A consumer toy brand wants a remote-control humanoid toy robot for children from five years, made for it under contract. The child steers it with the brand's existing infrared handset. It must glide, turn on the spot and appear to walk, with arms that swing in time. It should show a lit face, play sounds and answer a hand held before its chest. Between moves the child poses its arms and head.

It lives on indoor floors, among hair and fluff. Children will push it along, twist its limbs, pull them and knock it over. No lead may show outside.

The maker is a contract toy moulder. Moving slides in its moulds cost extra and need a good reason. Assembly is by hand, with screwdrivers and bench presses, by people trained in a day, so a wrong connection must be impossible.

| Need | Target or limit |
|---|---|
| Volume | 100,000 a year |
| Factory price, without handset | 11 US dollars |
| Height | about 275 mm |
| Retail carton, inside | 255 × 125 × 315 mm; the handset lies beside the robot |
| Mass with its cell | about 450 g |
| Speed on a smooth floor | at least 0.2 m/s |
| Supply | built-in rechargeable, 3.7 V |
| Mixed play on one charge | 3 hours |
| Charging lead | USB Micro-B, plug body up to 10.6 × 8.5 mm |
| Handset signal | infrared, 940 nm, 38 kHz |
| Abuse of every limb (ASTM F963) | 0.45 N m of torque; 67 N of pull in any direction |

## Design

## What the floor and the child ask

The robot weighs 0.45 × 9.81 = 4.4 N. A 67 N pull is fifteen times that, so abuse sizes the limbs and play sizes only the drive. The price leaves little for motors, so I count those first.

## Walking without lifting a foot

| Option | What it needs | Verdict |
|---|---|---|
| Feet that lift | Powered hips, knees and ankles; with legs 29.5 mm from the centre, the body must shift that far sideways at each step | Six motors or more: too dear |
| One wheeled base under both feet | Two drive motors and more for the limbs | The feet cannot stride apart |
| Feet that skate, each with its own motor | Two motors | Chosen |

Both feet together give a glide, opposite directions a turn, and alternate pulses a stride. The feet drag the legs, and the legs work the arms.

## Keeping the soles flat

A stiff leg swung 14° would lift one axle by 51 × sin 14° = 12 mm. A free ankle would keep the sole down but leave the body unsupported. So each thigh is the front bar of a parallelogram, 53 mm long, with a link 10.5 mm behind it. Shin and foot are one rigid boot. Each foot travels 53 × sin 14° = 12.8 mm either way, and the body sinks 1.6 mm at full stride.

The price of so short a base is play: I estimate that the plain bearings let the torso pitch by about 3°.

## One stride shared by four limbs

A rocker in the pelvis takes a ball from each hip crank in its forks. When one leg swings forward the other swings back, and the body stays midway between the feet.

A spring of about 10 N pulls the rocker level. At full stride it acts at 6.1 mm, and the rocker turns 1.39 times as fast as the hips, which gives 84 N mm. The body's weight opposes it with about 2.5 N × 12.8 mm = 32 N mm. The 52 N mm left give each foot 0.5 N. Motors a tenth apart in speed part the feet with about 0.4 N, so one would glide well ahead; how to trim the motors has still to be worked out. At rest the gears' drag holds more, so every move must end with a motor pulse that closes the stride.

Motors in the shoulders would add 17 g each, besides gears and drivers. Instead a rod runs from each hip crank, 8.5 mm off the hip axis, to a shoulder crank of 7.8 mm. A sprung clutch between crank and arm slips when a child forces the arm, which protects the rod and lets the arm be posed. Lift, elbow, wrist and neck hold by squeezed rubber rings.

## Forty-nine to one inside a boot

A 130-size motor lies across the foot, between two wheels on axles 51 mm apart. Three spur stages, 9:34, 10:36 and 10:36, give 49:1. At 12,000 rpm a 25 mm tyre rolls at 0.32 m/s. A worm would need one stage, but it would lock when a child pushes the toy. Three idlers carry the drive to the other axle, so every tyre pulls.

- **Needed:** reaching 0.32 m/s in 0.3 s takes 0.45 × 1.07 = 0.5 N. Rolling at a tenth of the weight takes 0.4 N.
- **Given:** 0.6 mN m × 49 × 0.7 = 20.6 mN m at the wheels, or 1.6 N per foot.
- **Stalled:** 3 mN m becomes 0.1 N m, or 8 N at the tread. A foot carries only 2.2 N, so the tyres slip first. Each motor has a resettable fuse for a jammed wheel.
- **Tipping:** with the centre of mass at an estimated 115 mm, the axles allow 9.81 × 25.5 / 115 = 2.2 m/s², twice the ramp.
- **Turning:** the tyres scrub sideways, which takes about 2.2 × 25.5 / 39 = 1.4 N per foot at a friction of 1; to be tested.

The slowest gears are the widest, 3.6 mm against 2.2 and 2. The first two meshes pair nylon with acetal. The last reduction, and the idlers among themselves, run like on like, in grease, and need a wear test; acetal axle gears and nylon outer idlers would end the like pairs. The closed case keeps hair off the gears; the 0.2 mm gap between wheel and bearing has to be tried with hair.

The drive is not mirrored. One set of moulds serves both feet, because every boot half has the same sockets. Two rollers per foot run just clear of the floor and catch a sideways lean.

## Where a pulled leg hangs

Each thigh is keyed to its acetal crank by a 9 mm square. Pulled straight down, 67 N acts 13.8 mm outside the hip bearing. That is 925 N mm on about 99 mm³, or 9 MPa. A 4 mm steel axle joins both cranks, and a 4 mm rod pressed into both hip plates joins the legs into one unit.

A twist of 0.45 N m at the hip ends on a stop 10.5 mm from the axis, with 43 N.

At the shoulder a downward pull puts 67 × 12.6 = 844 N mm on the ABS hub, whose 33 mm³ see 25 MPa.

Pulled sideways at the foot, the same 67 N has a lever of 134 mm. Without help from the axle inside it, the crank would see about 90 MPa, more than acetal bears, and its bearing is only 5.5 mm long. Pulled forward or back there, it tips the boot about the knee, 81 mm higher. Thigh and link, 10.5 mm apart, answer with 67 × 81 / 10.5 = about 520 N each. The link sits 13.8 mm outside its hip plate, so the 4 mm link rod sees about 1,100 MPa, twice what its steel bears.

I report both as misses: a child could break a leg off. A thicker steel axle that reaches deeper into both thighs, and a thicker link rod, in hip parts enlarged to suit, must carry these loads and be proved by pulling before the toy is sold; they add mass and may crowd the leads' groove and the hip screws. Their sizes and the room for them have still to be worked out: the model has the 4 mm axle and link rod, in hip parts not yet enlarged.

## Shells that part on one line

At this volume moulds pay for themselves quickly, but slides do not come free. Head, torso and limbs are split into half shells with draft from the parting. Bosses of one half enter wells of the other. Only the neck's bore, for the leads, and the hands, for their hollow fists, need slides.

| Pieces | Material | Process |
|---|---|---|
| Shells, hands, neck, ears, hip plates, soles, wheels, shoulder hubs, arm joints, LED mask, cell tray, trims, badge, thigh panels, hand backs and speaker strap | ABS | injection moulded |
| Visor, sensor window | PC, smoked or infrared-passing | injection moulded, polished moulds |
| Cranks, rods, rocker, leg links, rollers, gear cases and their covers, first gears, idlers | acetal | injection moulded |
| Pinions, second gears, axle gears | PA6 | injection moulded |
| Tyres | TPE | injection moulded |
| Axles, link rod | steel C10C | cut from wire, formed in a die, knurled, nickel-plated |
| Springs | stainless steel 304 | coiled |
| Cell pad | foam | die-cut |
| Three boards | FR4 | etched and reflowed |

Motors, cell, speaker, switch, sockets, plain pins, rubber rings and screws are bought.

## Face, chest and leads

Twenty-six LEDs sit in flared cells 1.2 mm deep, close behind the visor, so the face shows from the side. On the chest, two emitters shine through opaque tubes, so that the receiver sees their light only when a hand returns it. The handset's receiver has its own window.

The 600 mAh cell lies in a tray that keeps leads and arm rods apart. Motor leads climb the shin and thigh, and pass the hip in a groove near its axis, where the swing barely bends them. Head leads use the neck's bore, about 8 mm across, so no lead shows outside. Plugs of one family would let a short one enter a longer socket, and only the plug left over would reveal it, where the brief wants no wrong connection possible. So the main board has four sockets of four families: two poles 2 mm apart for the cell, four at 1.5 mm for both motors, seven at 1.25 mm for the head and six at 1 mm for the chest. The three longer plugs are too long for the cell's socket and cannot seat on each other's pins. The cell's plug goes in last, when no other socket is free. One swap stays possible: both motors' leads pass the closed hips before they enter their shared plug. Each motor needs its own ready-made plug, unlike the rest and slim enough for the hip; these plugs aren't drawn yet. The speaker has no plug: the board's maker solders its two leads to the face board, whose lead carries them on.

## Building from the back

1. Build each foot drive and lay it in its outer boot half. Close the thigh round its link and leads, then the boot round the knee. Fit hip cranks, plates and arm rods, and press both legs together on their axle and rod.
2. Fit trims, sensor board, rocker and spring to the open chest.
3. Lay in the arms, then the legs as one unit. Screw the rods to the shoulder cranks.
4. Lay in the head, then the tray with cell and main board. Plug in the leads, the cell last.
5. Close the back, a lid without leads, with five screws.

Service follows the same way in: five screws bare the main board, and four more free the cell beneath it.

## Check

| Target | Verdict |
|---|---|
| 100,000 a year | Nearly all made pieces are moulded; mould cavities and assembly time are still to be worked out |
| 11 dollars | Not costed; two motors, one drive for both feet and few slides serve it |
| Height about 275 mm | Met: 276 mm with straight legs |
| Carton | The robot fits: about 145 mm wide with arms down, 90 mm deep. That leaves 255 − 145 = 110 mm for the handset, whose size must be asked of the brand |
| About 450 g | Estimate 435 g; to be weighed |
| 0.2 m/s | 0.26 m/s at rated torque and 3.7 V; to be tested on a nearly empty cell |
| 3.7 V supply | Met: one lithium polymer cell |
| 3 hours | 600 mAh / 0.2 A = 3.0 h, without reserve for an ageing cell; a larger cell and tray have to be worked out, and to be tested. Gliding without a pause lasts 1.8 h |
| Micro-B plug | The recess is 8.8 mm high, 0.15 mm free above and below the largest plug; too little, since board, tray and back can shift by 0.15 + 0.1 + 0.1 = 0.35 mm. The recess must become at least 9.2 mm high, then be tested |
| Handset | Receiver provided; range to be tested |
| 0.45 N m | To be tested at every stop |
| 67 N in any direction | Missed: at the foot, sideways, forward and back. In every other direction, to be tested |
| Knocked over | Not shown; falls onto every side have to be tested |

design.py (build123d, millimetres) builds the pieces and their assembly, and ends with product, the parts list, where each made piece names the folder of its shop programs. Its other words: bodies: what moves as one, the first standing still; joins: how the copies of a body hold; joints: a tree, each at 0 in the pose drawn; stops: copies that meet at the end of a range; loops: pins that close a linkage; couples: gears, screws, belts and cables; rolls: how it runs on the floor; springs: their two ends; cables: drawn only; order: each copy with the way it comes from, and how far; show: about six seconds of the product at work; along: threaded on before the wire is fixed; yearly: how many are made in a year; spec: the ratings, loads, sizes and flows of such a product; drives: what moves each axis. Part 1 of 3:

FILE: design.py
"""A toy robot that glides and strides on a motor in each foot.

The feet drag the legs. Each thigh is a parallelogram that keeps its boot upright; a rocker in the
pelvis makes the legs swing oppositely, and rods pass the swing up to the arms.
Limb pieces are drawn for the left side (+x is outward); the right ones are turned or mirrored.
"""
import math
from functools import cache

from build123d import *


ABUSE_TORQUE, ABUSE_PULL = 0.45, 67  # N m and N: what the toy standard ASTM F963 asks of every limb

# ---------------------------------------------------------------- moulding and screws
WALL, THIN_WALL, RIB, DRAFT = 2.0, 1.6, 1.2, 0.7
GATE_ROOM = 0.6  # the room for a gate's vestige
SHUT_OFF = 3  # the lean of a notch whose steel shuts on the cavity
FAR = 45  # a height that clears every shell
OUT, IN, BACK, FRONT, UP, DOWN = (1, 0, 0), (-1, 0, 0), (0, 1, 0), (0, -1, 0), (0, 0, 1), (0, 0, -1)  # the ways that moulds open
SCREW_D, SCREW_LONG, SCREW_SHORT, SCREW_HEAD = 2.3, 8, 6, 1.9
PIN_DRAFT, PILOT_DEEP = 0.55, 19  # of core pins
PILOT_D, CLEAR_D, BOSS_D, RECESS_D, WELL_D = 1.9, 2.6, 4.8, 4.9, 7.4
SPIGOT, SEAT = 1.0, 1.6  # a boss enters its well by SPIGOT; the screw's head bears on a floor of SEAT
PIVOT_D, PIVOT_BORE = 5, 5.2  # lift, elbow and wrist each have an O-ring for friction
RING_CORD, RING_GAP = 1.5, 1.2  # friction rings are squeezed by a fifth

# ---------------------------------------------------------------- skeleton
LEG_X, KNEE_Z, THIGH, HIP_Z = 29.5, 91, 53, 144
LINK_Y = 10.5  # the leg link stands this far behind hip and knee
SHOULDER_X, SHOULDER_Z, SHOULDER_RISE = 32, 206.5, 20
LIFT_OUT, LIFT_DOWN = 14.5, 2.5  # the lift pivot, along and below the shoulder axis
UPPER_ARM, FOREARM, HEAD_Z = 32, 36, 248

STRIDE, NECK_TURN = 14, 15  # each way; shoulders and wrists turn all round
LIFT_RANGE, ELBOW_RANGE = (10, 80), (0, 90)
POSE_HIP, POSE_CLUTCH, POSE_LIFT, POSE_ELBOW, POSE_WRIST = (12, -12), (0, 11), (13, 18), (21, 80), (105, 0)

# ---------------------------------------------------------------- skins
# Rows: height, half width, front, back, fullness of the front and of the back (2 is an ellipse),
# then, where needed, the place of the widest line and how far the row's front sags.
HELMET = ((-30, 11, -13, 8, 2.8, 2.4), (-26, 17.5, -20, 13, 3, 2.4), (-19, 21.5, -26, 19, 3.2, 2.6), (-9, 23.5, -30.5, 23.5, 3.2, 2.8),
          (0, 24, -31.5, 26, 3.2, 3), (10, 24, -28.5, 27, 3.2, 3.4), (18, 23, -22, 27, 3.4, 3.8), (23, 21.5, -15, 25.5, 3.4, 4),
          (26.5, 19.5, -9, 22, 3.6, 4), (28.6, 16, -3, 16, 3.6, 4))
CHEST = ((153, 24, -23, 21, 3.4, 4), (161, 25, -23.5, 21, 3.3, 4), (165, 25, -22.5, 21.5, 3, 4), (169, 28.5, -23, 22.5, 2.8, 3.8),
         (177, 33, -23.5, 23.5, 2.7, 3.6, 0, 1), (187, 36, -24, 24, 2.6, 3.5, 0, 4.5), (192, 36.5, -27, 24, 2.7, 3.5, 0, 6.5),
         (201, 36.5, -27, 24, 2.7, 3.5, 0, 4), (210, 35, -24, 23, 2.9, 3.5, 0, 1), (217, 32.5, -19, 19.5, 3.2, 3.5), (224, 25, -10, 12, 3, 3))
PELVIS = ((129.7, 4, -6, 5, 2.6, 2.6), (131, 11, -15, 14, 3.4, 3.4), (134, 14.5, -19, 18, 4.6, 5), (141, 15.5, -21.5, 19.5, 5, 6),
          (163, 15.5, -21.5, 19.5, 5, 6))
THIGH_ROWS = ((-56, 13, -16.5, 16.5, 4.4, 4.4), (-42, 13.5, -17, 17, 4.2, 4.2), (-24, 13.5, -18, 17.5, 3.8, 4), (-9, 13.5, -16, 17.5, 3.1, 3.8),
              (2, 13.5, -12.5, 16, 2.6, 3.4), (8, 11.5, -9, 13, 2.5, 3.2), (11, 8, -5.5, 8, 2.4, 2.8), (12, 4, -3, 4, 2.2, 2.2))
BOOT = ((-2, 24.5, -45, 39, 2.8, 4, -4), (6, 27, -48, 41.5, 2.8, 4, -4), (14, 27, -48, 41, 2.8, 4, -4), (23, 26.5, -44, 38, 2.7, 3.6, -2),
        (30, 25, -35, 34, 2.6, 3.4, 0), (35, 23.5, -25, 29.5, 2.6, 3.1, 2), (42, 22, -18.5, 26, 2.8, 3, 3), (55, 21.5, -17, 25, 3, 2.8, 3),
        (68, 19.5, -18, 23, 3.4, 3, 2), (80, 16.5, -19.5, 19.5, 4, 3.6), (88, 15.5, -19, 19, 4, 4), (104, 15, -17, 19, 4, 4))
CAP = ((-2, 13, -12.5, 13.5, 2.7, 2.7), (2, 14.5, -13, 14.5, 2.7, 2.7), (8, 15, -13, 14.5, 2.7, 2.7), (14, 14.5, -11.5, 13, 2.6, 2.6),
       (19, 12.5, -8, 10.5, 2.5, 2.5, 0.5), (23, 9, -4, 7, 2.4, 2.4, 1.5), (25.5, 4, -1, 4.5, 2.2, 2.2, 2))
UPPER_ROWS = ((-34, 11, -11.5, 11.5, 3.2, 3.2), (-25, 11.5, -12, 12, 3.2, 3.2), (-19, 11, -12, 12, 3.2, 3.2), (-15, 10, -10.5, 10.5, 3, 3),
              (-11, 7.5, -8, 8, 2.8, 2.8))
FOREARM_ROWS = ((-39, 6.5, -6.5, 6.5, 2.4, 2.4), (-33, 9, -9, 9, 2.6, 2.6), (-22, 11.5, -12, 12, 3, 3), (-13, 12, -13, 13, 3.2, 3.2),
                (-3, 12, -12.5, 12.5, 3.4, 3.4), (13, 11, -12, 12, 3.4, 3.4))

# ---------------------------------------------------------------- head, about its centre
CHIN, CROWN = -26.5, 28
CHANNEL_HALF, CHANNEL_DEEP = 10.5, 2  # between the two ridges of the crown
VISOR = ((-13, -23.5, 2), (13, -23.5, 2), (15.5, -1, 60), (12, 21, 2), (-12, 21, 2), (-15.5, -1, 60))
GATE_NICK = (15.5, -5.5, 0.5)  # a nick in the window's left edge clears the visor's gate: its x, and from z to z
VISOR_PROUD, VISOR_SEAT, LEDGE, LEDGE_BACK = 0.2, 1.5, 1.4, 3.4  # the visor lies on a ledge all round, so a blow seats it
EAR_D, EAR_X = 22, 26
EAR_FLANGE_D, EAR_FLANGE = 24, 1.3
HELMET_SCREWS, HELMET_MEET = ((-17.3, 15), (17.3, 15), (-17.3, -14), (17.3, -14)), 0
FACE_Y, FACE_SCREWS, FACE_HALF = -21.5, ((-9.7, -11.5), (9.7, -11.5)), 12.7  # the LEDs stand close behind the visor
MASK_PLATE, MASK_BOSS, MASK_EAR_Y, MASK_SCREWS = 1.2, 4.5, -16.5, ((-18, 2), (18, 2))
DOT_D, DOT_FLARE = 1.9, 12  # each LED's cell is shallow and flared: the dot shows to 55 degrees off its axis
LED_PITCH, EYE_X, EYE_Z, MOUTH_Z = 3, 6.5, 5, -8
EYE_DOTS = [(x + i * LED_PITCH, EYE_Z + k * LED_PITCH) for x in (-EYE_X, EYE_X) for k in (1, 0, -1) for i in (-1, 0, 1)]
MOUTH_DOTS = [(i * LED_PITCH, MOUTH_Z - row * LED_PITCH) for row in (0, 1) for i in range(row - 2, 3 - row)]
SPEAKER_D, SPEAKER_Y, SPEAKER_Z, SPEAKER_DEEP = 28, 16.5, 2, 5
STRAP_SCREWS, STRAP = ((-17, SPEAKER_Z), (17, SPEAKER_Z)), 1.6
NECK_D, NECK_BORE, NECK_FLANGE_D = 12, 8.4, 16
NECK_LUG, NECK_LUG_HALF, NECK_STOP = 11, 3, 2.6  # the lug's reach and half width at its tip, and the thickness of its stops
BOARD, FACE_SOCKET, SENSOR_SOCKET = 1.0, (0, -10.5), (0, 199.5)  # the thickness of all three boards

# ---------------------------------------------------------------- torso, in heights above the floor
CROTCH_Z, BELT_Z, COLLAR_Z, SHOULDER_WALL = 130, 157.5, 220.3, 3
TORSO_SCREWS, TORSO_MEET = ((-15.8, 212.8), (15.8, 212.8), (-27, 183), (27, 183), (0, 136.3)), 8
EYELET_D, EYELET_Z, EYELET_PITCH, WINDOW, WINDOW_Z, TRIM_FACE = 6.4, 195, 9.7, 6.6, 204.7, 27.7
TRIM_Y, SENSOR_Y, SENSOR_SCREWS = -21.4, -14.5, ((-17, 199), (17, 199))
EYELET_BORE, WINDOW_FLANGE, WINDOW_WING = 4.5, 1, 6.4
BADGE_D, BADGE_Z = 8.5, 176.5
WAIST_HALF = ((3.3, 162.5), (5, 168), (8.5, 169), (13, 167), (16, 164), (23.5, 164), (23.5, 167), (17, 167.3), (13, 170.8), (14.3, 175),
              (9.7, 177.3), (7, 172), (4, 170.3))
WAIST_PEGS, PEG_D = ((-10.8, 173.3), (10.8, 173.3)), 2.4
SHIELD_HALF, SHIELD_PROUD = ((7, 137.5, 1.5), (12, 149, 3), (12, 159)), 0.9  # the raised plate on the pelvis
CELL, CELL_Y, CELL_Z = (25, 7, 37.5), 1.6, 188.2  # a 702535 pouch of 600 mAh, and 2.5 more in length for its protection circuit
CELL_PLAY, CELL_PAD = 0.5, (30, 14, 2, 2)  # the room all round it; its pad's length, width, thickness and corner
MAIN_Y, MAIN_SCREWS = 11, ((-7.3, 212.2), (7.3, 212.2), (-22.3, 172.5), (22.3, 172.5))
TRAY_FOOT, TRAY_PEG, LEAD_WAY = 8, 3, 3.7  # the cell tray's legs stand on the chest; half of the gap for the leads between the upper two
PORT_Y, PORT_Z, SWITCH_X, USB_X, SWITCH_TRAVEL = MAIN_Y + 5.8, 165, -6.6, 6.2, 2
CELL_LEAD_X = 12
SOCKETS = {"cell": (CELL_LEAD_X, 183, 2), "motor": (0.8, 183, 4),
           "face": (12, 201.5, 7), "sensor": (-11.6, 201.5, 6)}  # x, z and poles

# ---------------------------------------------------------------- pelvis and shoulder linkage
HIP_D, HIP_FLATS, HIP_AXLE, HIP_SOCKET = 11, 9, (4, 40), 5.5  # the steel axle runs through both journals into the thighs' sockets
LEVER_X, LEVER, BALL_R, BALL_D = 8.75, 2.5, 14.5, 4
ROD_X, ROD_R, ROD_THICK, ROD_WIDE, ROD_EYE_D = 5, 8.5, 2.2, 4, 6.4
ROD_BOW, ROD_KNEES = 2.4, ((0, 7.5), (11.5, 35))  # the rod bows forward and outward round the cell tray
ROD_PIN_D, ROD_PIN, ROD_HEAD_D, ROD_THREAD = 3.2, 2.4, 5.6, 4  # each eye runs on a shoulder screw, between its head and the crank's boss
CRANK_D, CRANK_R, CRANK_FACE, CRANK_BACK, CRANK_EYE = 12, 7.8, 2, -5.4, -8.8
HUB_D, HUB_STEM_D, CLUTCH_SPRING = 7, 4.8, (6.8, 0.8, 6, 9.5)  # the spring's outside, wire, fitted and free lengths
ROCKER_THICK, ROCKER_EAR, FORK_LEAD, SPRING_POST_Z = 3.4, 12, 0.6, 184.6
# At full stride the spring's 10 N give 84 N mm at the hips against 32 of the body's weight, and so 0.5 N at each foot. That keeps the feet
# level in a glide if the motors differ by a tenth. At rest the gears' drag holds more, so each move ends with a pulse that closes the stride.
CENTRING_SPRING = (6, 0.7, 13.5)  # outside, wire and free length
LINK_ROD_D, LINK_ROD, LINK_BOSS_D = 4, 66, 7.2  # one steel rod, pressed into both hip plates, joins the legs and carries both leg links
LINK_EYE, LINK_WIDE, LINK_THICK = 6, 6, 3
PIN_PLAY, PRESS = 0.1, 0.02  # of moulded bores on steel pins, and on knurls

# ---------------------------------------------------------------- legs
THIGH_TOP, KNUCKLE_R, KNUCKLE_HALF, CHEEK_R = 11.6, 14.5, 10.3, 9
LEG_PIN_D, KNEE_PIN, LINK_PIN = 3, 28, 24
PANEL, PANEL_X, PANEL_Y = ((0, -4, 7.5), (0, -31, 7)), 13.8, -2
THIGH_SCREWS, PANEL_PEGS = ((-8, -14), (-7, -33)), (-9, -29)
PANEL_SCREW, PANEL_MEET = (PANEL_Y, -21.5), 7.5  # the panel covers the hip's screw, and is screwed on from the inner side
BOOT_SCREWS = ((-9, 56, 6), (22.8, 38.8, 0), (9, 72, 3), (-41, 10.5, -4.5))  # y, z and where the halves meet
ANKLE, RIM_Z, SHIN_Z, HUMP_Z = (10, 32), 1.6, 84, 97.5
VENT_Z, VENT_HALF, VENT_HIGH = 45, 7, 4.5
SOLE_Z, SOLE = 3.4, 1.4
ROLLER_D, ROLLER_X, ROLLER_WIDE, ROLLER_Z = 13, 20, 3, 7.1  # they run clear of the floor and catch a lean; the sole's notch is too narrow to let them out
ROLLER_PEG_D = 6
HEEL_MOUTH = (4, 8, 20)  # the heel screw's recess opens through the skin in a square notch: its width, depth from the seam and rise
GRIP_AT, GRIP_GAP = (-1, 64), 0.7  # two ribs in the shin pinch the motor's leads

# ---------------------------------------------------------------- foot drive
MODULE, PINION_SHIFT, BACKLASH = 0.5, 0.4, 0.06
PINION_TIP, WHEEL_TIP, ROOT = 0.9, 1.15, 1.35  # in modules: long teeth keep a contact ratio of 1.15 with the centres 0.15 apart
STAGES, IDLER_TEETH = ((9, 34), (10, 36), (10, 36)), 22
RATIO = math.prod(wheel / pinion for pinion, wheel in STAGES)  # 49, so 12,000 rpm roll the robot at 0.32 m/s
TYRE_D, TYRE_WIDE, RIM_D, SHAFT_D, JOURNAL_D = 25, 7, 21, 2, 2.5
TYRE_STRETCH, RIM_BEAD = 0.6, 0.5
WIDTHS, LAYER_GAP = (3.6, 2.2, 2), 0.25  # the three layers of gears, from the wheels' side: the slowest is widest, for a toy that is pushed along
PLANES = tuple(6.7 + sum(WIDTHS[:k]) + k * LAYER_GAP for k in range(3))  # their x
CASE_X, CASE_FLOOR, CASE_LID, CASE_TOP = 4.4, 6.4, 15.2, 16.5
CASE_SCREWS, CASE_EARS = ((-12.5, 23.5), (-2.4, 32.4)), ((-15, 35.5), (12, 42.5))
EAR_BOSS_D, EAR_SOCKET_D, EAR_FLOAT = 5.4, 3.08, 0.3  # the case's rear pegs lie in round sockets, its front pegs in slots that give this much each way
MOTOR, MOTOR_AT, MOTOR_NOSE_D, MOTOR_TAIL = (20.1, 15.1, 25), (0, 21.6), 6.15, (10, 2.3, 1)  # an FA-130 can; its rear boss and the shaft's end behind it
MOTOR_SHAFT = 9.5  # the stock 130 motor's shaft stands this far out of its can
MOTOR_PLAY, MOTOR_KEEPER = 0.2, 7.6  # the cradle takes cans to 20.4 x 15.4, on crush ribs; two posts bear on the end cap, beside the boss
AXLE, AXLE_CHAMFER, AXLE_X = 24, 0.2, -6.7
GEAR_PIN, PIN_X, PIN_SOCKET_D = 12, CASE_X, 2.15  # pressed through the case's plate; their other ends slip into the cover's sockets

# ---------------------------------------------------------------- arms
CAP_FACE, HUB_PLATE = 0.25, (18, 15, 1.9)
JOINT_R, JOINT_HALF, JOINT_WEB, STEM_HALF, CUFF_Z = 7.5, 5.5, 3, 5, -14
ELBOW_R, ELBOW_HALF = 10, 6.5
ELBOW_HEEL = 29  # straight, the back walls of forearm and upper arm butt at this slope; fully bent, their front walls do
UPPER_SCREW, UPPER_MEET, FOREARM_SCREW = (0, -21.8), -1.5, (0, -22)
HAND_BACK_X, HAND_PEGS = 7, ((-4, -8), (4, -8))
FINGERS = ((5.5, -14.5), (-9.5, -14), (-11, -20), (-7, -26.5), (0, -29), (8.5, -24), (10.5, -18))
FINGER_PITCH = 4.8


# ================================================================ features
def sin(degrees):
    return math.sin(math.radians(degrees))


def cos(degrees):
    return math.cos(math.radians(degrees))


def spot(pull, u, v, height):
    """The point at (u, v) on a parting plane, raised along the pull. (u, v) is (y, z), (x, z) or (x, y)."""
    flat = (0, u, v) if pull[0] else (u, 0, v) if pull[1] else (u, v, 0)
    return Vector(flat) + Vector(pull) * height


def belt(circles, place):
    """The wire that runs anticlockwise round circles (u, v, radius); a negative radius is a hollow, 0 a corner."""
    runs, edges = [], []
    for (u0, v0, r0), (u1, v1, r1) in zip(circles, [*circles[1:], circles[0]]):
        way = math.atan2(v1 - v0, u1 - u0) - math.acos((r0 - r1) / math.hypot(u1 - u0, v1 - v0))
        runs.append(way)
    for k, (u, v, r) in enumerate(circles):
        come, go = runs[k - 1], runs[k]
        turn = (go - come) % math.tau if r > 0 else -((come - go) % math.tau)
        start, middle, end = (place(u + r * math.cos(a), v + r * math.sin(a)) for a in (come, come + turn / 2, go))
        if r:
            edges.append(Edge.make_three_point_arc(start, middle, end))
        u1, v1, r1 = circles[(k + 1) % len(circles)]
        edges.append(Edge.make_line(end, place(u1 + r1 * math.cos(go), v1 + r1 * math.sin(go))))
    return Wire(edges)


def hull(*circles):
    """An outline round circles, listed anticlockwise. An outline gives its circles for any offset."""
    return lambda grow: [(u, v, r + grow) for u, v, r in circles]


def polygon(*corners):
    """An outline through corners (u, v) or (u, v, radius), listed anticlockwise."""
    def circles(grow):
        found = []
        for k, corner in enumerate(corners):
            before, here, after = (Vector(c[0], c[1]) for c in (corners[k - 1], corner, corners[(k + 1) % len(corners)]))
            come, go = (here - before).normalized(), (after - here).normalized()
            outward = Vector(come.Y + go.Y, -come.X - go.X) / (1 + come.dot(go))
            radius = math.copysign(corner[2], come.cross(go).Z) if corner[2:] and corner[2] else 0
            radius = radius and math.copysign(max(abs(radius) + grow * math.copysign(1, radius), 0.2), radius)
            centre = here + outward * (grow - radius)
            found.append((centre.X, centre.Y, radius))
        return found
    return circles


def rect(u0, u1, v0, v1, radius=0):
    (u0, u1), (v0, v1) = sorted((u0, u1)), sorted((v0, v1))
    return polygon((u0, v0, radius), (u1, v0, radius), (u1, v1, radius), (u0, v1, radius))


def both_ways(half):
    """The corners of a symmetric outline from those of its +u half."""
    return (*half, *((-u, *rest) for u, *rest in reversed(half)))


def prism(pull, outline, h0, h1, draft=DRAFT, grow=0.0, true_at=None):
    """An outline drawn along the pull. It has its size at h0 (or true_at) and narrows toward h1; a negative draft widens it."""
    slope = math.tan(math.radians(draft)) * math.copysign(1, h1 - h0)
    sizes = [(h, grow - slope * (h - (h0 if true_at is None else true_at))) for h in (h0, h1)]
    wires = [belt(outline(size), lambda u, v: spot(pull, u, v, h)) for h, size in sizes]
    return Solid.make_loft(wires, ruled=True) if draft else Solid.extrude(Face(wires[0]), Vector(pull) * (h1 - h0))


def post(pull, at, d, h0, h1, draft=DRAFT):
    """A round post or hole along the pull, d across at h0, narrowing toward h1; a negative draft widens it."""
    plane = Plane(spot(pull, at[0], at[1], h0), z_dir=Vector(pull) * (h1 - h0))
    if draft:
        return Solid.make_cone(d / 2, d / 2 - abs(h1 - h0) * math.tan(math.radians(draft)), abs(h1 - h0), plane)
    return Solid.make_cylinder(d / 2, abs(h1 - h0), plane)


def hole(pull, at, d, h0, h1):
    return post(pull, at, d, h0, h1, 0)


def bore_of(pull, at, d, mouth, floor):
    """The hole that a core pin leaves: d across behind its lead-in, a little narrower at its floor."""
    way = math.copysign(1, floor - mouth)
    return post(pull, at, d, mouth - way * 0.1, floor, PIN_DRAFT) + lead_in(pull, at, d, mouth, way)


def rib(pull, outline, top):
    """A rib that stands on a shell's wall and ends at the height top."""
    return prism(pull, outline, top, FAR, -DRAFT)


def boss(pull, at, top, d=BOSS_D, bore=PILOT_D, deep=PILOT_DEEP):
    """A hollow boss that stands on a shell's wall and ends at the height top."""
    return post(pull, at, d, top, FAR, -DRAFT) - bore_of(pull, at, bore, top, top + deep)


def well(pull, at, top, d=WELL_D):
    """The sleeve round a screw's recess; its end meets a boss of the other half."""
    return post(pull, at, d, top, FAR, -DRAFT)


def recess(pull, at, top, spigot=SPIGOT):
    """What is hollow in a well: the socket for the boss, the screw's hole, and the recess for its head."""
    hollow = hole(pull, at, CLEAR_D, top - 1, top + 4) + post(pull, at, RECESS_D, top + spigot + SEAT, FAR, -DRAFT)
    return hollow + hole(pull, at, BOSS_D + 0.2, top - 2, top + spigot) + lead_in(pull, at, BOSS_D + 0.2, top, 1) if spigot else hollow


def oblong(at, toward, d, travel):
    """The outline of a slot, d wide, in which a peg may lie up to travel off its place, toward another point or away from it."""
    u, v = ((b - a) * travel / math.dist(at, toward) for a, b in zip(at, toward))
    return hull((at[0] - u, at[1] - v, d / 2), (at[0] + u, at[1] + v, d / 2))


def edges_at(shape, pull, height):
    """The edges of a shape that lie level at that height along the pull."""
    return [edge for edge in shape.edges() if all(abs((edge @ t).dot(Vector(pull)) - height) < 0.001 for t in (0, 0.3, 0.6))]


def rounded(solid, pull, height, radius):
    """A post, prism or pocket with its edges at that height rounded."""
    return solid.fillet(radius, edges_at(solid, pull, height))


def behind(pull):
    """All that lies behind a parting plane."""
    return prism(pull, rect(-300, 300, -300, 300), -FAR, 0, 0)


def join(*solids):
    add(list(solids))


def cut(*solids):
    add(list(solids), mode=Mode.SUBTRACT)


def lead_in(pull, at, d, level, way, size=0.3):
    """The chamfer of a hole whose mouth lies at level; way is 1 if the hole runs on along the pull, else -1."""
    return post(pull, at, d + 2 * size + 0.1, level - way * 0.05, level + way * (size + 0.1), 45)


# ================================================================ sculpted shells
def eased(rows, step):
    """Rows at even steps, on curves that pass through the given ones and never overshoot them."""
    rows = [(*row, 0, 0)[:8] for row in rows]
    gaps = [math.hypot(b[0] - a[0], max(abs(v - u) for u, v in zip(a[1:4], b[1:4]))) for a, b in zip(rows, rows[1:])]
    rates = [[(v - u) / h for u, v in zip(a, b)] for a, b, h in zip(rows, rows[1:], gaps)]
    slopes = [rates[0], *([2 * p * q / (p + q) if p * q > 0 else 0 for p, q in zip(a, b)] for a, b in zip(rates, rates[1:])), rates[-1]]
    found, count = [], round(sum(gaps) / step)
    for i in range(count + 1):
        s, k = i * sum(gaps) / count, 0
        while k < len(gaps) - 1 and s > gaps[k]:
            s, k = s - gaps[k], k + 1
        t, h = s / gaps[k], gaps[k]
        found.append([(1 + 2 * t) * (1 - t) ** 2 * a + t * (1 - t) ** 2 * h * p + t * t * (3 - 2 * t) * b + t * t * (t - 1) * h * q
                      for a, b, p, q in zip(rows[k], rows[k + 1], slopes[k], slopes[k + 1])])
    return found


def arch(row, pull, spans=16):
    """Points on the half of a row that lies toward the pull. Its flanks lean in from the parting, for draft."""
    z, half, front, back, full_front, full_back, widest, sag = row
    points, lean = [], 2 * sin(DRAFT)
    for k in range(spans + 1):
        turn = math.degrees(math.atan2(pull[1], pull[0])) + 180 * (k / spans - 0.5)
        full, deep = (full_back, back - widest) if sin(turn) > 0 else (full_front, widest - front)
        reach = (abs(cos(turn)) ** full + abs(sin(turn)) ** full) ** (-1 / full)
        x, y = half * reach * cos(turn), deep * reach * sin(turn)
        x, y = (x, y * (1 - lean * abs(x) / deep)) if pull[0] else (x * (1 - lean * abs(y) / half), y)
        points.append(Vector(x, widest + y, z - sag * (1 - (x / half) ** 2) * (y < 0)))
    return points


@cache
def form(rows, pull, inset=0.0, step=3.0):
    """Half of a smooth body through rows, inset under its skin. It reaches a little past its parting."""
    grid, wires, way = [arch(row, pull) for row in eased(rows, step)], [], Vector(pull)
    for i, ring in enumerate(grid):
        below, above, last = grid[max(i - 1, 0)], grid[min(i + 1, len(grid) - 1)], len(ring) - 1
        across = [way, *(ring[k + 1] - ring[k - 1] for k in range(1, last)), -way]
        points = [p - t.cross(a - b).normalized() * inset for p, t, a, b in zip(ring, across, above, below)]
        if i in (0, len(grid) - 1):
            level = sum(p.Z for p in points) / len(points)
            points = [Vector(p.X, p.Y, level) for p in points]
        past = way * -(1 + max(inset, 0) / 4)
        curve = Edge.make_spline([points[0] + past, *points, points[-1] + past], parameters=[-0.4, *range(last + 1), last + 0.4])
        wires.append(Wire([curve, Edge.make_line(curve @ 1, curve @ 0)]))
    return Solid.make_loft(wires)


def within(pull, outline, inset):
    """The drafted prism that trims a body to an outline."""
    return prism(pull, outline, -3, FAR, grow=-inset, true_at=0)


@cache
def core_side(body, pull, wall):
    """All that lies under the middle of a half shell's wall, or behind its parting."""
    return body(pull, wall / 2) + behind(pull)


def half_shell(body, pull, wall, *standing):
    """Adds the half of a hollow body that lies toward the pull, with the bosses and ribs that stand in it."""
    join(body(pull, 0))
    cut(behind(pull))
    cut(body(pull, wall))
    if standing:
        features = standing[0].fuse(*standing[1:]) if standing[1:] else standing[0]
        join(*Compound(features.solids()).intersect(core_side(body, pull, wall)).solids())


def mirrored(piece):
    return mirror(piece, about=Plane.YZ)


def turned(*profile, mode=Mode.ADD):
    """Adds or cuts the solid of a profile (radius, z) revolved about z."""
    add(Solid.revolve(Face(Wire.make_polygon([(r, 0, z) for r, z in profile])), 360, Axis.Z), mode=mode)


def opposite(place):
    """The place on the right side that matches one on the left."""
    plane = Plane(place)
    o, x, z = plane.origin, plane.x_dir, plane.z_dir
    return Location(Plane((-o.X, o.Y, o.Z), x_dir=(x.X, -x.Y, -x.Z), z_dir=(-z.X, z.Y, z.Z)))


def facing(pull, at, height):
    """The place of a part whose own z axis points along the pull."""
    return Location(Plane(spot(pull, at[0], at[1], height), x_dir=(0, 1, 0) if pull[0] else (1, 0, 0), z_dir=pull))


# ================================================================ head
NECK_FLANGE_Z, VISOR_FROM, VISOR_BACK = CHIN + WALL + RING_GAP, 8, 15.5


@cache
def helmet_body(pull, inset):
    front = polygon(*both_ways(((FAR, CHIN), (FAR, CROWN), (CHANNEL_HALF + CHANNEL_DEEP, CROWN), (CHANNEL_HALF, CROWN - CHANNEL_DEEP))))
    skull = form(HELMET, pull, inset) & within(pull, front, inset)
    muffs = [post(way, (0, 0), 40 - 3 * inset, 19, EAR_X + 1 - inset, 45) for way in (OUT, IN)]
    return skull.fuse(*(muff & within(pull, rect(-EAR_X - 0.1, EAR_X + 0.1, -FAR, FAR), inset) for muff in muffs))


def helmet_notches():
    return [hole(UP, (0, 0), NECK_D + 0.3, CHIN - 3, CHIN + 4), *(hole(way, (0, 0), EAR_D + 0.2, EAR_X - 3, EAR_X + 2) for way in (OUT, IN))]


def ear_ribs(pull):
    under = EAR_X - WALL - EAR_FLANGE - 0.3
    return [rib(pull, rect(s * (under - RIB), s * under, -3, 3), 8) for s in (1, -1)]


def visor_way(grow, back=VISOR_FROM):
    """The visor's outline, drawn out of the helmet toward the front."""
    return prism(FRONT, polygon(*VISOR), back, FAR, -DRAFT, grow, true_at=25)


def behind_ledge(reach=VISOR_BACK):
    """The room behind the ledge's lower corners, which end square where they leave the wall."""
    return prism(FRONT, rect(-FAR, FAR, -FAR, 0), 0, reach, 0)


@cache
def make_helmet_front():
    ledge = (form(HELMET, FRONT, WALL / 4) & visor_way(LEDGE, VISOR_FROM + 1)) - form(HELMET, FRONT, LEDGE_BACK)
    with BuildPart() as shell:
        half_shell(helmet_body, FRONT, WALL, *ear_ribs(FRONT),
                   *(boss(FRONT, at, HELMET_MEET - SPIGOT) for at in HELMET_SCREWS),
                   *(boss(FRONT, at, -MASK_EAR_Y) for at in MASK_SCREWS))
        join((ledge & prism(FRONT, rect(-FAR, FAR, CHIN + WALL / 2, FAR), 0, FAR, 0)) - behind_ledge())
        nick = prism(FRONT, rect(0, *GATE_NICK, 0.3), VISOR_FROM, FAR, -DRAFT, true_at=27)
        cut(*helmet_notches(), (visor_way(0) + nick) - form(HELMET, FRONT, VISOR_SEAT + 0.05))
        cut(visor_way(-LEDGE))
    return shell.part


@cache
def make_helmet_back():
    centre, stop = (0, SPEAKER_Z), NECK_LUG_HALF * cos(NECK_TURN) + NECK_LUG * sin(NECK_TURN)
    seat = post(BACK, centre, SPEAKER_D + 2.6, SPEAKER_Y - 1.5, FAR, -2) - post(BACK, centre, SPEAKER_D - 2, SPEAKER_Y - 2, FAR + 1, 2)
    with BuildPart() as shell:
        half_shell(helmet_body, BACK, WALL, *ear_ribs(BACK), seat - post(BACK, centre, SPEAKER_D + 0.15, SPEAKER_Y, 0, -2),
                   *(well(BACK, at, -HELMET_MEET) for at in HELMET_SCREWS),
                   *(rib(BACK, rect(x, 1.5 * x, z - 2.6, z + 2.6), 0.5) for x, z in HELMET_SCREWS if z > 0),
                   *(boss(BACK, at, SPEAKER_Y - SPEAKER_DEEP) for at in STRAP_SCREWS),
                   *(prism(BACK, rect(s * stop, s * (stop + NECK_STOP), CHIN, NECK_FLANGE_Z + 1.6), 6.2, FAR, -DRAFT, true_at=NECK_LUG) for s in (1, -1)))
        cut(*helmet_notches(), *(recess(BACK, at, -HELMET_MEET) for at in HELMET_SCREWS))
        cut(*(prism(BACK, hull((-half, SPEAKER_Z + z, 0.8), (half, SPEAKER_Z + z, 0.8)), 20, 30, 0)
              for z, half in ((-8, 5), (-4, 8), (0, 9), (4, 8), (8, 5))))  # the speaker's grille
    return shell.part


@cache
def make_visor():
    with BuildPart() as visor:
        join(form(HELMET, FRONT, -VISOR_PROUD) & visor_way(-0.1, VISOR_BACK))
        cut(form(HELMET, FRONT, VISOR_SEAT))
    return visor.part


@cache
def make_ear():
    r, seat = EAR_D / 2, EAR_X - WALL - 0.1
    with BuildPart() as ear:
        with BuildSketch(Plane.XZ):
            with BuildLine():
                Polyline((r - 0.1, EAR_X + 0.3), (r, seat), (EAR_FLANGE_D / 2, seat), (EAR_FLANGE_D / 2, seat - EAR_FLANGE),
                         (r - 1.4, seat - EAR_FLANGE), (r - 1.5, EAR_X - 0.9))
                Polyline((r - 1.5, EAR_X - 0.9), (2, EAR_X - 0.1), (0, EAR_X - 0.1), (0, EAR_X + 1.3), (2, EAR_X + 1.3))
                TangentArc((2, EAR_X + 1.3), (r - 0.1, EAR_X + 0.3), tangent=(1, 0))
            make_face()
        revolve(axis=Axis.Z)
    return ear.part


FACE_OUTLINE = rect(-FACE_HALF, FACE_HALF, -14.7, 11.5, 3)
MASK_EAR, MASK_LEG = 1.4, FACE_HALF + 0.3


def between_mask_legs():
    return prism(FRONT, rect(-MASK_LEG, MASK_LEG, -FAR, FAR), -MASK_EAR_Y - MASK_EAR - 1, -FACE_Y, SHUT_OFF, true_at=-FACE_Y)


@cache
def make_led_mask():  # a cell for each dot; it carries the face board on two legs
    back, face, foot = -FACE_Y, MASK_PLATE - FACE_Y, -MASK_EAR_Y - MASK_EAR
    z = MASK_SCREWS[0][1]
    with BuildPart() as mask:
        join(prism(FRONT, rect(-MASK_LEG - RIB, MASK_LEG + RIB, z - 4, z + 4), foot, face, SHUT_OFF, true_at=face))
        join(prism(FRONT, hull(*((*at, 2.4) for at in MASK_SCREWS)), foot, -MASK_EAR_Y, 0))
        cut(between_mask_legs())
        join(prism(FRONT, FACE_OUTLINE, back, face, 0), *(post(FRONT, at, BOSS_D, back, back + MASK_BOSS) for at in FACE_SCREWS))
        cut(*(post(FRONT, at, DOT_D, back, face, -DOT_FLARE) for at in EYE_DOTS + MOUTH_DOTS))
        cut(*(bore_of(FRONT, at, PILOT_D, back, back + MASK_BOSS + 1) for at in FACE_SCREWS), *(hole(FRONT, at, CLEAR_D, 0, FAR) for at in MASK_SCREWS))
    return mask.part


def bare_board(outline, screws):
    with BuildPart() as board:
        join(prism(UP, outline, 0, BOARD, 0))
        with Locations(*((x, y, BOARD) for x, y in screws)):
            Hole(CLEAR_D / 2)
    return board.part


@cache
def make_face_board():
    return bare_board(FACE_OUTLINE, FACE_SCREWS)


@cache
def make_speaker_strap():
    with BuildPart() as strap:
        with BuildSketch():
            SlotCenterToCenter(STRAP_SCREWS[1][0] * 2, 5.6)
            with Locations(*((x, 0) for x, _ in STRAP_SCREWS)):
                Circle(CLEAR_D / 2, mode=Mode.SUBTRACT)
        extrude(amount=STRAP)
    return strap.part


NECK_KEY = hull((-7.5, 0, 1.5), (0, 0, NECK_D / 2), (7.5, 0, 1.5), (0, 0, NECK_D / 2))
NECK_FOOT = COLLAR_Z - HEAD_Z - WALL - 0.15
NECK_END = NECK_FOOT - 1.7


@cache
def make_neck():
    r, collar = NECK_D / 2, COLLAR_Z - HEAD_Z + 0.05
    lug = polygon(*both_ways(((NECK_LUG_HALF + 6 * math.tan(math.radians(NECK_TURN)), NECK_LUG - 6), (NECK_LUG_HALF, NECK_LUG))))  # its flanks meet the stops flat
    with BuildPart() as neck:
        turned((0, NECK_END), (5, NECK_END), (10, NECK_END + 0.15), (10, NECK_FOOT - 0.1), (r, NECK_FOOT), (r, collar), (10, collar + 0.1), (10, CHIN - 0.1), (r, CHIN),
               (r, NECK_FLANGE_Z - 0.02), (NECK_FLANGE_D / 2, NECK_FLANGE_Z + 0.03), (NECK_FLANGE_D / 2, NECK_FLANGE_Z + 1.4), (0, NECK_FLANGE_Z + 1.6))
        join(prism(UP, NECK_KEY, NECK_FOOT - 0.2, collar + 0.2, 0), prism(UP, lug, NECK_FLANGE_Z + 0.05, NECK_FLANGE_Z + 1.35, 0))
        cut(post(UP, (0, 0), NECK_BORE, NECK_FLANGE_Z + 2, NECK_FOOT - 2.5))
    return neck.part


# ================================================================ torso
# z runs out along the left shoulder's axis, y up across it, x backward.
SHOULDER = Location(Plane((SHOULDER_X, 0, SHOULDER_Z), x_dir=BACK, z_dir=(cos(SHOULDER_RISE), 0, sin(SHOULDER_RISE))))
PORT = rect(-12.6, 12.6, PORT_Z - 4.4, PORT_Z + 4.4, 1.5)  # takes the largest USB Micro-B plug, 10.6 x 8.5
HIP_PAD = hull((0, 0, 7), (LINK_Y, 0, 3.8))
PLATE_X, PLATE_THICK, PAD_PLAY = 11.3, 1.8, 0.04
ROCKER_FLOAT = BALL_R * (1 - cos(STRIDE))
ROCKER_POST = (BALL_R - ROCKER_THICK / 2 - ROCKER_FLOAT - 0.15, BALL_R + ROCKER_THICK / 2 + 0.15)  # its end and its shoulder
POSTS = (HIP_Z, SPRING_POST_Z)  # a screwed washer on each keeps the rocker and the spring's hook on


@cache
def torso_body(pull, inset):
    flank = SHOULDER_X - inset * (SHOULDER_WALL / WALL / cos(SHOULDER_RISE)) + inset / cos(SHOULDER_RISE)
    slope = math.tan(math.radians(SHOULDER_RISE))
    outline = polygon(*both_ways(((flank - (BELT_Z - SHOULDER_Z) * slope, BELT_Z), (flank - (COLLAR_Z - SHOULDER_Z) * slope, COLLAR_Z))))
    body = (form(CHEST, pull, inset, 2.5) & within(pull, outline, inset)) + (form(PELVIS, pull, inset + 0.001, 2.5) & within(pull, rect(-FAR, FAR, CROTCH_Z, COLLAR_Z), inset))
    if pull == BACK:
        return body - prism(BACK, PORT, PORT_Y - inset, FAR, -2, inset)
    return body + (form(PELVIS, pull, inset - SHIELD_PROUD, 2.5) & prism(pull, polygon(*both_ways(SHIELD_HALF)), 17.5 - inset, 24, 20, -inset, true_at=22 - inset))


def torso_notches():
    shoulder = hole(UP, (0, 0), CRANK_D + 0.2, -5, 2)
    return [prism(UP, NECK_KEY, COLLAR_Z - 4, COLLAR_Z + 2, 0, 0.1), shoulder.moved(SHOULDER), shoulder.moved(opposite(SHOULDER)),
            *(prism(way, HIP_PAD, PLATE_X + 0.5, 17, 0, PAD_PLAY).moved(Pos(0, 0, HIP_Z)) for way in (OUT, IN))]


def eyelets(grow, top):
    """The three eyelets and the bar through them, from the trim's plate to the height top."""
    return [*(post(FRONT, (k * EYELET_PITCH, EYELET_Z), EYELET_D + 2 * grow, -TRIM_Y, top) for k in (-1, 0, 1)),
            prism(FRONT, rect(-EYELET_PITCH, EYELET_PITCH, EYELET_Z - 0.7, EYELET_Z + 0.7), -TRIM_Y, top - 0.4, grow=grow)]


def pane(grow, back, top):
    """The square window, from the height back to the height top."""
    return prism(FRONT, rect(-WINDOW / 2, WINDOW / 2, WINDOW_Z - WINDOW / 2, WINDOW_Z + WINDOW / 2, 1), back, top, grow=grow)


@cache
def make_chest():
    end, shoulder = ROCKER_POST
    with BuildPart() as shell:
        half_shell(torso_body, FRONT, WALL,
                   *(boss(FRONT, at, TRAY_FOOT, bore=PEG_D + 0.25) for at in MAIN_SCREWS),
                   *(post(FRONT, (s * (WINDOW_WING - 1.1), WINDOW_Z), 2, WINDOW_FLANGE - TRIM_Y, FAR, -DRAFT) for s in (1, -1)),
                   *(boss(FRONT, at, TORSO_MEET - SPIGOT) for at in TORSO_SCREWS),
                   *(boss(FRONT, at, -SENSOR_Y) for at in SENSOR_SCREWS),
                   *(post(FRONT, (s * EYELET_PITCH, WINDOW_Z - 3), 2.4, -TRIM_Y, FAR, -DRAFT) for s in (1, -1)),
                   boss(FRONT, (0, HIP_Z), shoulder, 6.6), *(boss(FRONT, (0, z), end, BOSS_D - 0.2) for z in POSTS))
        cut(*torso_notches(), *eyelets(0.1, 31), pane(0.1, -TRIM_Y, 30))
        cut(hole(FRONT, (0, BADGE_Z), BADGE_D + 0.1, 18, 30), *(hole(FRONT, at, PEG_D + 0.1, 18, 30) for at in WAIST_PEGS))
    return shell.part


@cache
def make_back():  # a plain lid without leads: four bosses hold the main board and its tray down by their screws' heads
    with BuildPart() as shell:
        half_shell(torso_body, BACK, WALL,
                   *(well(BACK, at, -TORSO_MEET) for at in TORSO_SCREWS),
                   *(boss(BACK, at, MAIN_Y + SCREW_HEAD + 0.05, 4) for at in MAIN_SCREWS),
                   rib(BACK, rect(-2.8, 2.8, CROTCH_Z, TORSO_SCREWS[-1][1]), 0.3))
        cut(*torso_notches(), *(recess(BACK, at, -TORSO_MEET) for at in TORSO_SCREWS))
        cut(prism(BACK, rect(SWITCH_X - 4.5, SWITCH_X + 4.5, PORT_Z - 2.4, PORT_Z + 2.4), PORT_Y - 3, PORT_Y + 1, 0),
            prism(BACK, rect(USB_X - 4.1, USB_X + 4.1, PORT_Z - 1.7, PORT_Z + 1.7), PORT_Y - 3, PORT_Y + 1, 0))  # for a USB Micro-B socket
    return shell.part


CELL_BAY = rect(-CELL[0] / 2 - CELL_PLAY, CELL[0] / 2 + CELL_PLAY, CELL_Z - CELL[2] / 2 - CELL_PLAY, CELL_Z + CELL[2] / 2 + CELL_PLAY, 0.8)
TRAY_RIM = BOARD - MAIN_Y  # along FRONT


def cell_lead_notch():
    low = CELL_Z - CELL[2] / 2
    return prism(FRONT, rect(CELL_LEAD_X - 3, CELL_LEAD_X + 0.2, low - 4, low), TRAY_RIM - 1, TRAY_RIM + 5.5, 3)


@cache
def make_cell_tray():  # the main board is its lid; it keeps the cell and the leads from the arm rods
    with BuildPart() as tray:
        join(rounded(prism(FRONT, CELL_BAY, TRAY_RIM, RIB - CELL_Y, grow=RIB, true_at=-CELL_Y), FRONT, RIB - CELL_Y, RIB * 1.5))
        for x, z in MAIN_SCREWS:
            root = (x, z - 5, 2.8) if z > CELL_Z else (math.copysign(CELL[0] / 2 - 2, x), z + 3, 6.5)
            join(prism(FRONT, hull((x, z, 2.8), root), TRAY_RIM, TRAY_RIM + WALL, 0))
            join(post(FRONT, (x, z), BOSS_D + 0.3, TRAY_RIM, TRAY_FOOT), post(FRONT, (x, z), PEG_D + 0.05, TRAY_FOOT, TRAY_FOOT + TRAY_PEG))
            cut(bore_of(FRONT, (x, z), PILOT_D, TRAY_RIM, TRAY_FOOT - WALL))
        cut(rounded(prism(FRONT, CELL_BAY, TRAY_RIM - 1, -CELL_Y, true_at=-CELL_Y), FRONT, -CELL_Y, RIB / 2))
        cut(cell_lead_notch())
    return tray.part


@cache
def make_sensor_trim():
    """Opaque, with open eyelets. Each emitter's tube seats on the board, so its light reaches the receiver only from a hand."""
    face, emitters = TRIM_FACE, [(s * EYELET_PITCH, EYELET_Z) for s in (1, -1)]
    plate = polygon(*both_ways(((14, EYELET_Z - 4.3, 1), (14, WINDOW_Z - 1, 1), (6, WINDOW_Z + 4.3, 1))))
    with BuildPart() as trim:
        join(prism(FRONT, plate, -TRIM_Y - RIB, -TRIM_Y, 0), *eyelets(0, face))
        join(*(post(FRONT, at, EYELET_D + 0.4, -TRIM_Y - RIB, -SENSOR_Y) for at in emitters))
        sides = trim.faces().filter_by(Plane.XZ).sort_by(SortBy.AREA)[-2:]
        fillet([edge for side in sides for root in side.inner_wires() for edge in root.edges()], RIB / 2)  # the tubes' roots
        cut(*(post(FRONT, (k * EYELET_PITCH, EYELET_Z), EYELET_BORE, -SENSOR_Y - 1, face + 1) for k in (-1, 0, 1)), pane(-0.6, 19, face))
        cut(*(post(FRONT, (k * EYELET_PITCH, EYELET_Z), 5, face + 0.1, face - 0.5, 45) for k in (-1, 0, 1)))
    return trim.part


@cache
def make_sensor_window():
    """Before the handset's receiver. Its wings lie between the chest's posts and the trim."""
    with BuildPart() as window:
        join(pane(0, -TRIM_Y, TRIM_FACE - 1))
        join(prism(FRONT, rect(-WINDOW_WING, WINDOW_WING, WINDOW_Z - 2, WINDOW_Z + 2, 0.8), -TRIM_Y, WINDOW_FLANGE - TRIM_Y, 0))
        cut(pane(-RIB, -TRIM_Y - 1, TRIM_FACE - 1 - RIB))
    return window.part


@cache
def make_waist_trim():
    with BuildPart() as trim:
        join(form(CHEST, FRONT, -1.2, 2.5) & prism(FRONT, polygon(*both_ways(WAIST_HALF)), 5, 30, 0))
        cut(form(CHEST, FRONT, -0.05, 2.5))
        join(*(hole(FRONT, at, PEG_D, 20, 23.2) for at in WAIST_PEGS))
    return trim.part


BADGE_Y = -21.1


@cache
def make_badge():
    r = BADGE_D / 2
    with BuildPart() as badge:
        turned((r - 1.2, -1.2), (r + 1, -1.2), (r + 1, 0), (r, 0), (r - 0.05, 3.1), (r - 1.2, 3.9), (0, 4.1), (0, 2.6), (r - 1.3, 2.4))
    return badge.part


SENSOR_OUTLINE = polygon(*both_ways(((13, 189, 1), (20.2, 195.5, 1), (20.2, 203, 1), (12, 209, 1))))
MAIN_OUTLINE = polygon(*both_ways(((17.5, 161, 1), (25.2, 171, 1), (25.2, 175.5, 1), (22, 180, 1), (22, 195.5, 1), (19.4, 198.5, 1), (19.4, 208.3, 1),
                                   (11, 208.3, 1), (11, 215.4, 2), (LEAD_WAY, 215.4, 2), (LEAD_WAY, 208.3, 1))))


@cache
def make_sensor_board():
    return bare_board(SENSOR_OUTLINE, SENSOR_SCREWS)


@cache
def make_main_board():
    return bare_board(MAIN_OUTLINE, MAIN_SCREWS)


@cache
def make_cell_pad():
    long, wide, thick, corner = CELL_PAD
    with BuildPart() as pad:
        with BuildSketch():
            RectangleRounded(long, wide, corner)
        extrude(amount=thick)
    return pad.part


# ================================================================ hips and linkage
HIP_END = rect(-HIP_FLATS / 2, HIP_FLATS / 2, -HIP_FLATS / 2, HIP_FLATS / 2, 2.5)
THIGH_HALF = THIGH_ROWS[1][1]
PAD_END, LINK_SEAT = LEG_X - THIGH_HALF - 0.3, LEG_X - LINK_EYE / 2 - 0.2
WIRE_GROOVE = rect(3.4, 7.5, -1.15, 1.15, 0.5)


@cache
def make_hip_plate():
    """The two plates butt by their sleeves on the link rod, and make one frame of both legs."""
    bush, wall, link = LEVER_X + LEVER / 2 + 0.2, PAD_END, (LINK_Y, 0)
    with BuildPart() as plate:
        join(prism(OUT, hull((-3, 0, 6), (5, 0, 6)), PLATE_X, PLATE_X + PLATE_THICK, 0))
        join(prism(OUT, HIP_PAD, PLATE_X, wall, 0), hole(OUT, (0, 0), HIP_D + 2.2, bush, PLATE_X))
        join(post(OUT, link, LINK_BOSS_D, wall, LINK_SEAT), post(OUT, link, LINK_BOSS_D - 0.4, PLATE_X, 0))
        cut(bore_of(OUT, (0, 0), HIP_D + 0.2, bush, wall + 1), hole(OUT, link, LINK_ROD_D - 2 * PRESS, PLATE_X, wall))  # the knurl's seat is straight
        cut(*(post(OUT, link, LINK_ROD_D + PIN_PLAY, seat, end, -PIN_DRAFT) for seat, end in ((PLATE_X, -1), (wall, LINK_SEAT + 1))))
        cut(lead_in(OUT, link, LINK_ROD_D + 0.3, 0, 1))
    return plate.part


LINK_KNURLS = tuple((LINK_ROD / 2 + a, LINK_ROD / 2 + b) for a, b in ((-PAD_END, -PLATE_X), (PLATE_X, PAD_END)))  # in the hip plates; the links run on plain ends


@cache
def make_link_rod():
    return make_pin(LINK_ROD_D, LINK_ROD)

@cache
def make_hip_crank():
    inner, outer, wall, eye = LEVER_X - LEVER / 2, LEVER_X + LEVER / 2, LEG_X - THIGH_HALF - 0.2, (-ROD_R, 0)
    with BuildPart() as crank:
        join(prism(OUT, hull((0, 0, HIP_D / 2 + 0.9), (*eye, 2.7)), inner, outer, 0), post(OUT, (0, 0), HIP_D + 0.05, outer, wall))
        join(prism(OUT, HIP_END, wall, LEG_X), post(OUT, (0, 0), HIP_AXLE[0] + 2.6, inner, 0.15), post(OUT, eye, 5, inner, ROD_X + ROD_PIN / 2))
        join(post(FRONT, (LEVER_X, 0), 3.7, ROD_R + 1.5, BALL_R, 8))
        with Locations((LEVER_X, -BALL_R, 0)):
            Sphere(BALL_D / 2, rotation=(0, 90, 0))
        cut(bore_of(OUT, (0, 0), HIP_AXLE[0] + 0.43, 0.15, HIP_AXLE[1] / 2 + 0.3), bore_of(OUT, eye, PILOT_D, ROD_X + ROD_PIN / 2, outer + 1))
        cut(bore_of(OUT, (0, 0), PILOT_D, LEG_X, HIP_AXLE[1] / 2 + 1.5), prism(OUT, WIRE_GROOVE, inner, LEG_X + 1, -DRAFT))
    return crank.part


FORK_JAW, FORK_ROOT = BALL_D / 2 + 0.1, 6.2


def fork_leads():
    """The chamfers on the rocker's back that lead the hip cranks' balls into its forks."""
    start = FORK_LEAD - ROCKER_THICK / 2
    return [prism(UP, rect(s * FORK_ROOT, s * 15, -FORK_JAW, FORK_JAW, 1), start + 0.2, start - FORK_LEAD - 0.1, -40, true_at=start) for s in (1, -1)]


@cache
def make_rocker():
    tip, jaw = LEVER_X + 1.6, FORK_JAW
    outline = polygon(*both_ways(((2.6, -4.2, 1), (6, -5, 2), (tip, -3.9, 0.8), (tip, -jaw), (FORK_ROOT, -jaw, 1), (FORK_ROOT, jaw, 1), (tip, jaw), (tip, 3.9, 0.8),
                                  (2.8, 5.6, 1), (2, ROCKER_EAR + 1.8, 1.7))))
    with BuildPart() as rocker:
        join(prism(UP, outline, -ROCKER_THICK / 2, ROCKER_THICK / 2, PIN_DRAFT, true_at=0))
        cut(post(UP, (0, 0), BOSS_D + 0.05, -2, 2, -PIN_DRAFT), post(UP, (0, ROCKER_EAR), 1.5, -2, 2, -PIN_DRAFT), *fork_leads())
    return rocker.part


def crank_eye(swing):
    """Where the rod meets the left shoulder crank, when that has swung forward."""
    return (SHOULDER * Rot(0, 0, -swing) * Pos(CRANK_R, 0, CRANK_EYE)).position


def hip_eye(hip):
    return Vector(ROD_X, -ROD_R * cos(hip), HIP_Z - ROD_R * sin(hip))


ROD_SPAN = crank_eye(0) - hip_eye(0)
ROD_REST = Pos(hip_eye(0)) * Rot(-math.degrees(math.atan2(ROD_SPAN.Y, ROD_SPAN.Z)), 0, 0)  # the left rod's place with the legs straight
ROD_TOP = ROD_REST.inverse() * SHOULDER * Pos(CRANK_R, 0, CRANK_EYE)  # its upper eye, which stands square to the shoulder's axis
ROD_LENGTH, ROD_OFFSET, ROD_LEAN = math.hypot(ROD_SPAN.Y, ROD_SPAN.Z), ROD_SPAN.X, math.tan(math.radians(SHOULDER_RISE))
ROD_LINE = ((0, -FAR), *ROD_KNEES, *((ROD_OFFSET - h * ROD_LEAN, ROD_LENGTH + h) for h in (-5, FAR)))  # its middle, seen from the front


@cache
def make_arm_rod():
    half, bore = ROD_THICK / 2, ROD_PIN_D + 0.15
    side = ((0, 0), (0, ROD_KNEES[0][1]), (-ROD_BOW, ROD_KNEES[1][1]), (0, ROD_LENGTH - 2.5))
    band = lambda line, wide: polygon(*((u + wide / 2, z) for u, z in line), *((u - wide / 2, z) for u, z in reversed(line)))
    with BuildPart() as rod:
        join(prism(OUT, band(side, ROD_WIDE), -2, ROD_OFFSET + 5, 0))
        add(prism(BACK, band(ROD_LINE, ROD_THICK), -9, 9, 0), mode=Mode.INTERSECT)
        cut(hole(UP, (0, 0), ROD_HEAD_D + 0.2, -3, 3).moved(ROD_TOP))
        join(hole(OUT, (0, 0), ROD_EYE_D, -half, half), hole(OUT, (0, ROD_LENGTH), ROD_EYE_D + 0.4, 0, FAR) & hole(UP, (0, 0), 12, -half, half).moved(ROD_TOP))
        cut(hole(OUT, (0, 0), bore, -3, 3))
        cut(*(post(UP, (0, 0), bore, 0, way * (half + 0.2), -SHOULDER_RISE - 2).moved(ROD_TOP) for way in (1, -1)))  # flared, to leave its mould
    return rod.part


CRANK_FLANGE = -SHOULDER_WALL - 0.2


@cache
def make_shoulder_crank():
    flange = CRANK_FLANGE
    with BuildPart() as crank:
        join(prism(UP, hull((0, 0, 7.6), (CRANK_R, 0, 2.7)), CRANK_BACK, flange, 0), post(UP, (0, 0), CRANK_D, flange, CRANK_FACE, PIN_DRAFT))
        join(post(UP, (CRANK_R, 0), 5, CRANK_BACK, CRANK_EYE + ROD_PIN / 2))
        cut(bore_of(UP, (CRANK_R, 0), PILOT_D, CRANK_EYE + ROD_PIN / 2, flange + 1))
        cut(post(UP, (0, 0), HUB_D + 0.2, flange, CRANK_FACE + 1, -PIN_DRAFT), hole(UP, (0, 0), HUB_STEM_D + 0.2, -FAR, 0))
        cut(lead_in(UP, (0, 0), HUB_D + 0.3, CRANK_FACE, -1))
    return crank.part


HUB_END = CRANK_BACK - CLUTCH_SPRING[2]


@cache
def make_shoulder_hub():
    long, wide, thick = HUB_PLATE
    with BuildPart() as hub:
        with BuildSketch(Plane.XY.offset(CRANK_FACE)):
            RectangleRounded(long, wide, 1.5)
        extrude(amount=thick)
        join(post(UP, (0, 0), HUB_D + 0.1, CRANK_FACE, -SHOULDER_WALL, PIN_DRAFT), post(UP, (0, 0), HUB_STEM_D + 0.05, -SHOULDER_WALL, HUB_END, PIN_DRAFT))
        cut(post(UP, (0, 0), 3.4, CRANK_FACE + thick + 1, -1.5), bore_of(UP, (0, 0), PILOT_D, HUB_END, 0.2 - SHOULDER_WALL))
    return hub.part


# ================================================================ legs
KNEE = (0, -THIGH)


@cache
def thigh_body(pull, inset):
    side = polygon((-25, 2.5 - THIGH), (-4, 2.5 - THIGH), (3, 11 - THIGH), (25, 11 - THIGH), (25, THIGH_TOP), (-25, THIGH_TOP))
    wedge = polygon((-25, -20 - THIGH), (-1.5, -20 - THIGH), (6, -THIGH, 5), (2, 20 - THIGH), (-25, 20 - THIGH))
    upper = (form(THIGH_ROWS, pull, inset) & within(pull, side, inset)) - post(pull, KNEE, 2 * (CHEEK_R + 0.4 + inset), -3, FAR, -DRAFT)
    if pull == OUT:  # the flat seat of the panel
        upper += prism(OUT, hull(*((y + PANEL_Y, z, r) for y, z, r in PANEL)), PANEL_X - inset, 7, -25, 0.2 - inset * 0.64)
    return upper + (post(pull, KNEE, 2 * (KNUCKLE_R - inset), -2.5, KNUCKLE_HALF - inset) & within(pull, wedge, inset))


def thigh_notches(pull):
    """Ways for the link at hip and knee, and for the wires. The edges of the window at the hip are the leg's stops."""
    edge = [(y, (y * sin(STRIDE) + LINK_BOSS_D / 2) / cos(STRIDE)) for y in (6.3, 25)]
    window = polygon(*((y, -z) for y, z in edge), *reversed(edge))
    notches = [prism(pull, window, -1, LINK_EYE / 2 + 0.3, SHUT_OFF, 0.9, true_at=0), prism(pull, rect(6.3, 14.5, 7 - THIGH, 16 - THIGH), -1, 2.2, SHUT_OFF, true_at=2.2),
               prism(pull, rect(-7, -1.5, -17 - THIGH, -9 - THIGH, 1), -1, 2.5, SHUT_OFF, true_at=2.5)]
    stops = prism(pull, window, -1, THIGH_HALF + 0.5, SHUT_OFF, true_at=THIGH_HALF - 1) & prism(pull, rect(6.3, FAR, -FAR, FAR), -2, FAR, true_at=THIGH_HALF)
    return notches + [stops] * (pull == IN)


def knee_hub(pull):
    return post(pull, KNEE, 5.6, 0, FAR, -DRAFT)


def knee_bore(pull):
    return bore_of(pull, KNEE, LEG_PIN_D + 0.3, 0, KNUCKLE_HALF + 1)


@cache
def make_left_thigh_outer():
    with BuildPart() as shell:
        half_shell(thigh_body, OUT, WALL, knee_hub(OUT), well(OUT, (0, 0), 0), *(boss(OUT, at, -SPIGOT) for at in THIGH_SCREWS))
        cut(*thigh_notches(OUT), recess(OUT, (0, 0), 0, 0), knee_bore(OUT))
        cut(*(hole(OUT, (PANEL_Y, z), PEG_D + 0.25, 9, FAR) for z in PANEL_PEGS), hole(OUT, PANEL_SCREW, BOSS_D + 0.5, 9, FAR))
    return shell.part


def socket_gap():
    """The back of the hip's socket is open at its inner end, where the wires leave the crank."""
    return prism(IN, rect(3, 8, -8, 8), -1, HIP_SOCKET, 3, true_at=HIP_SOCKET)
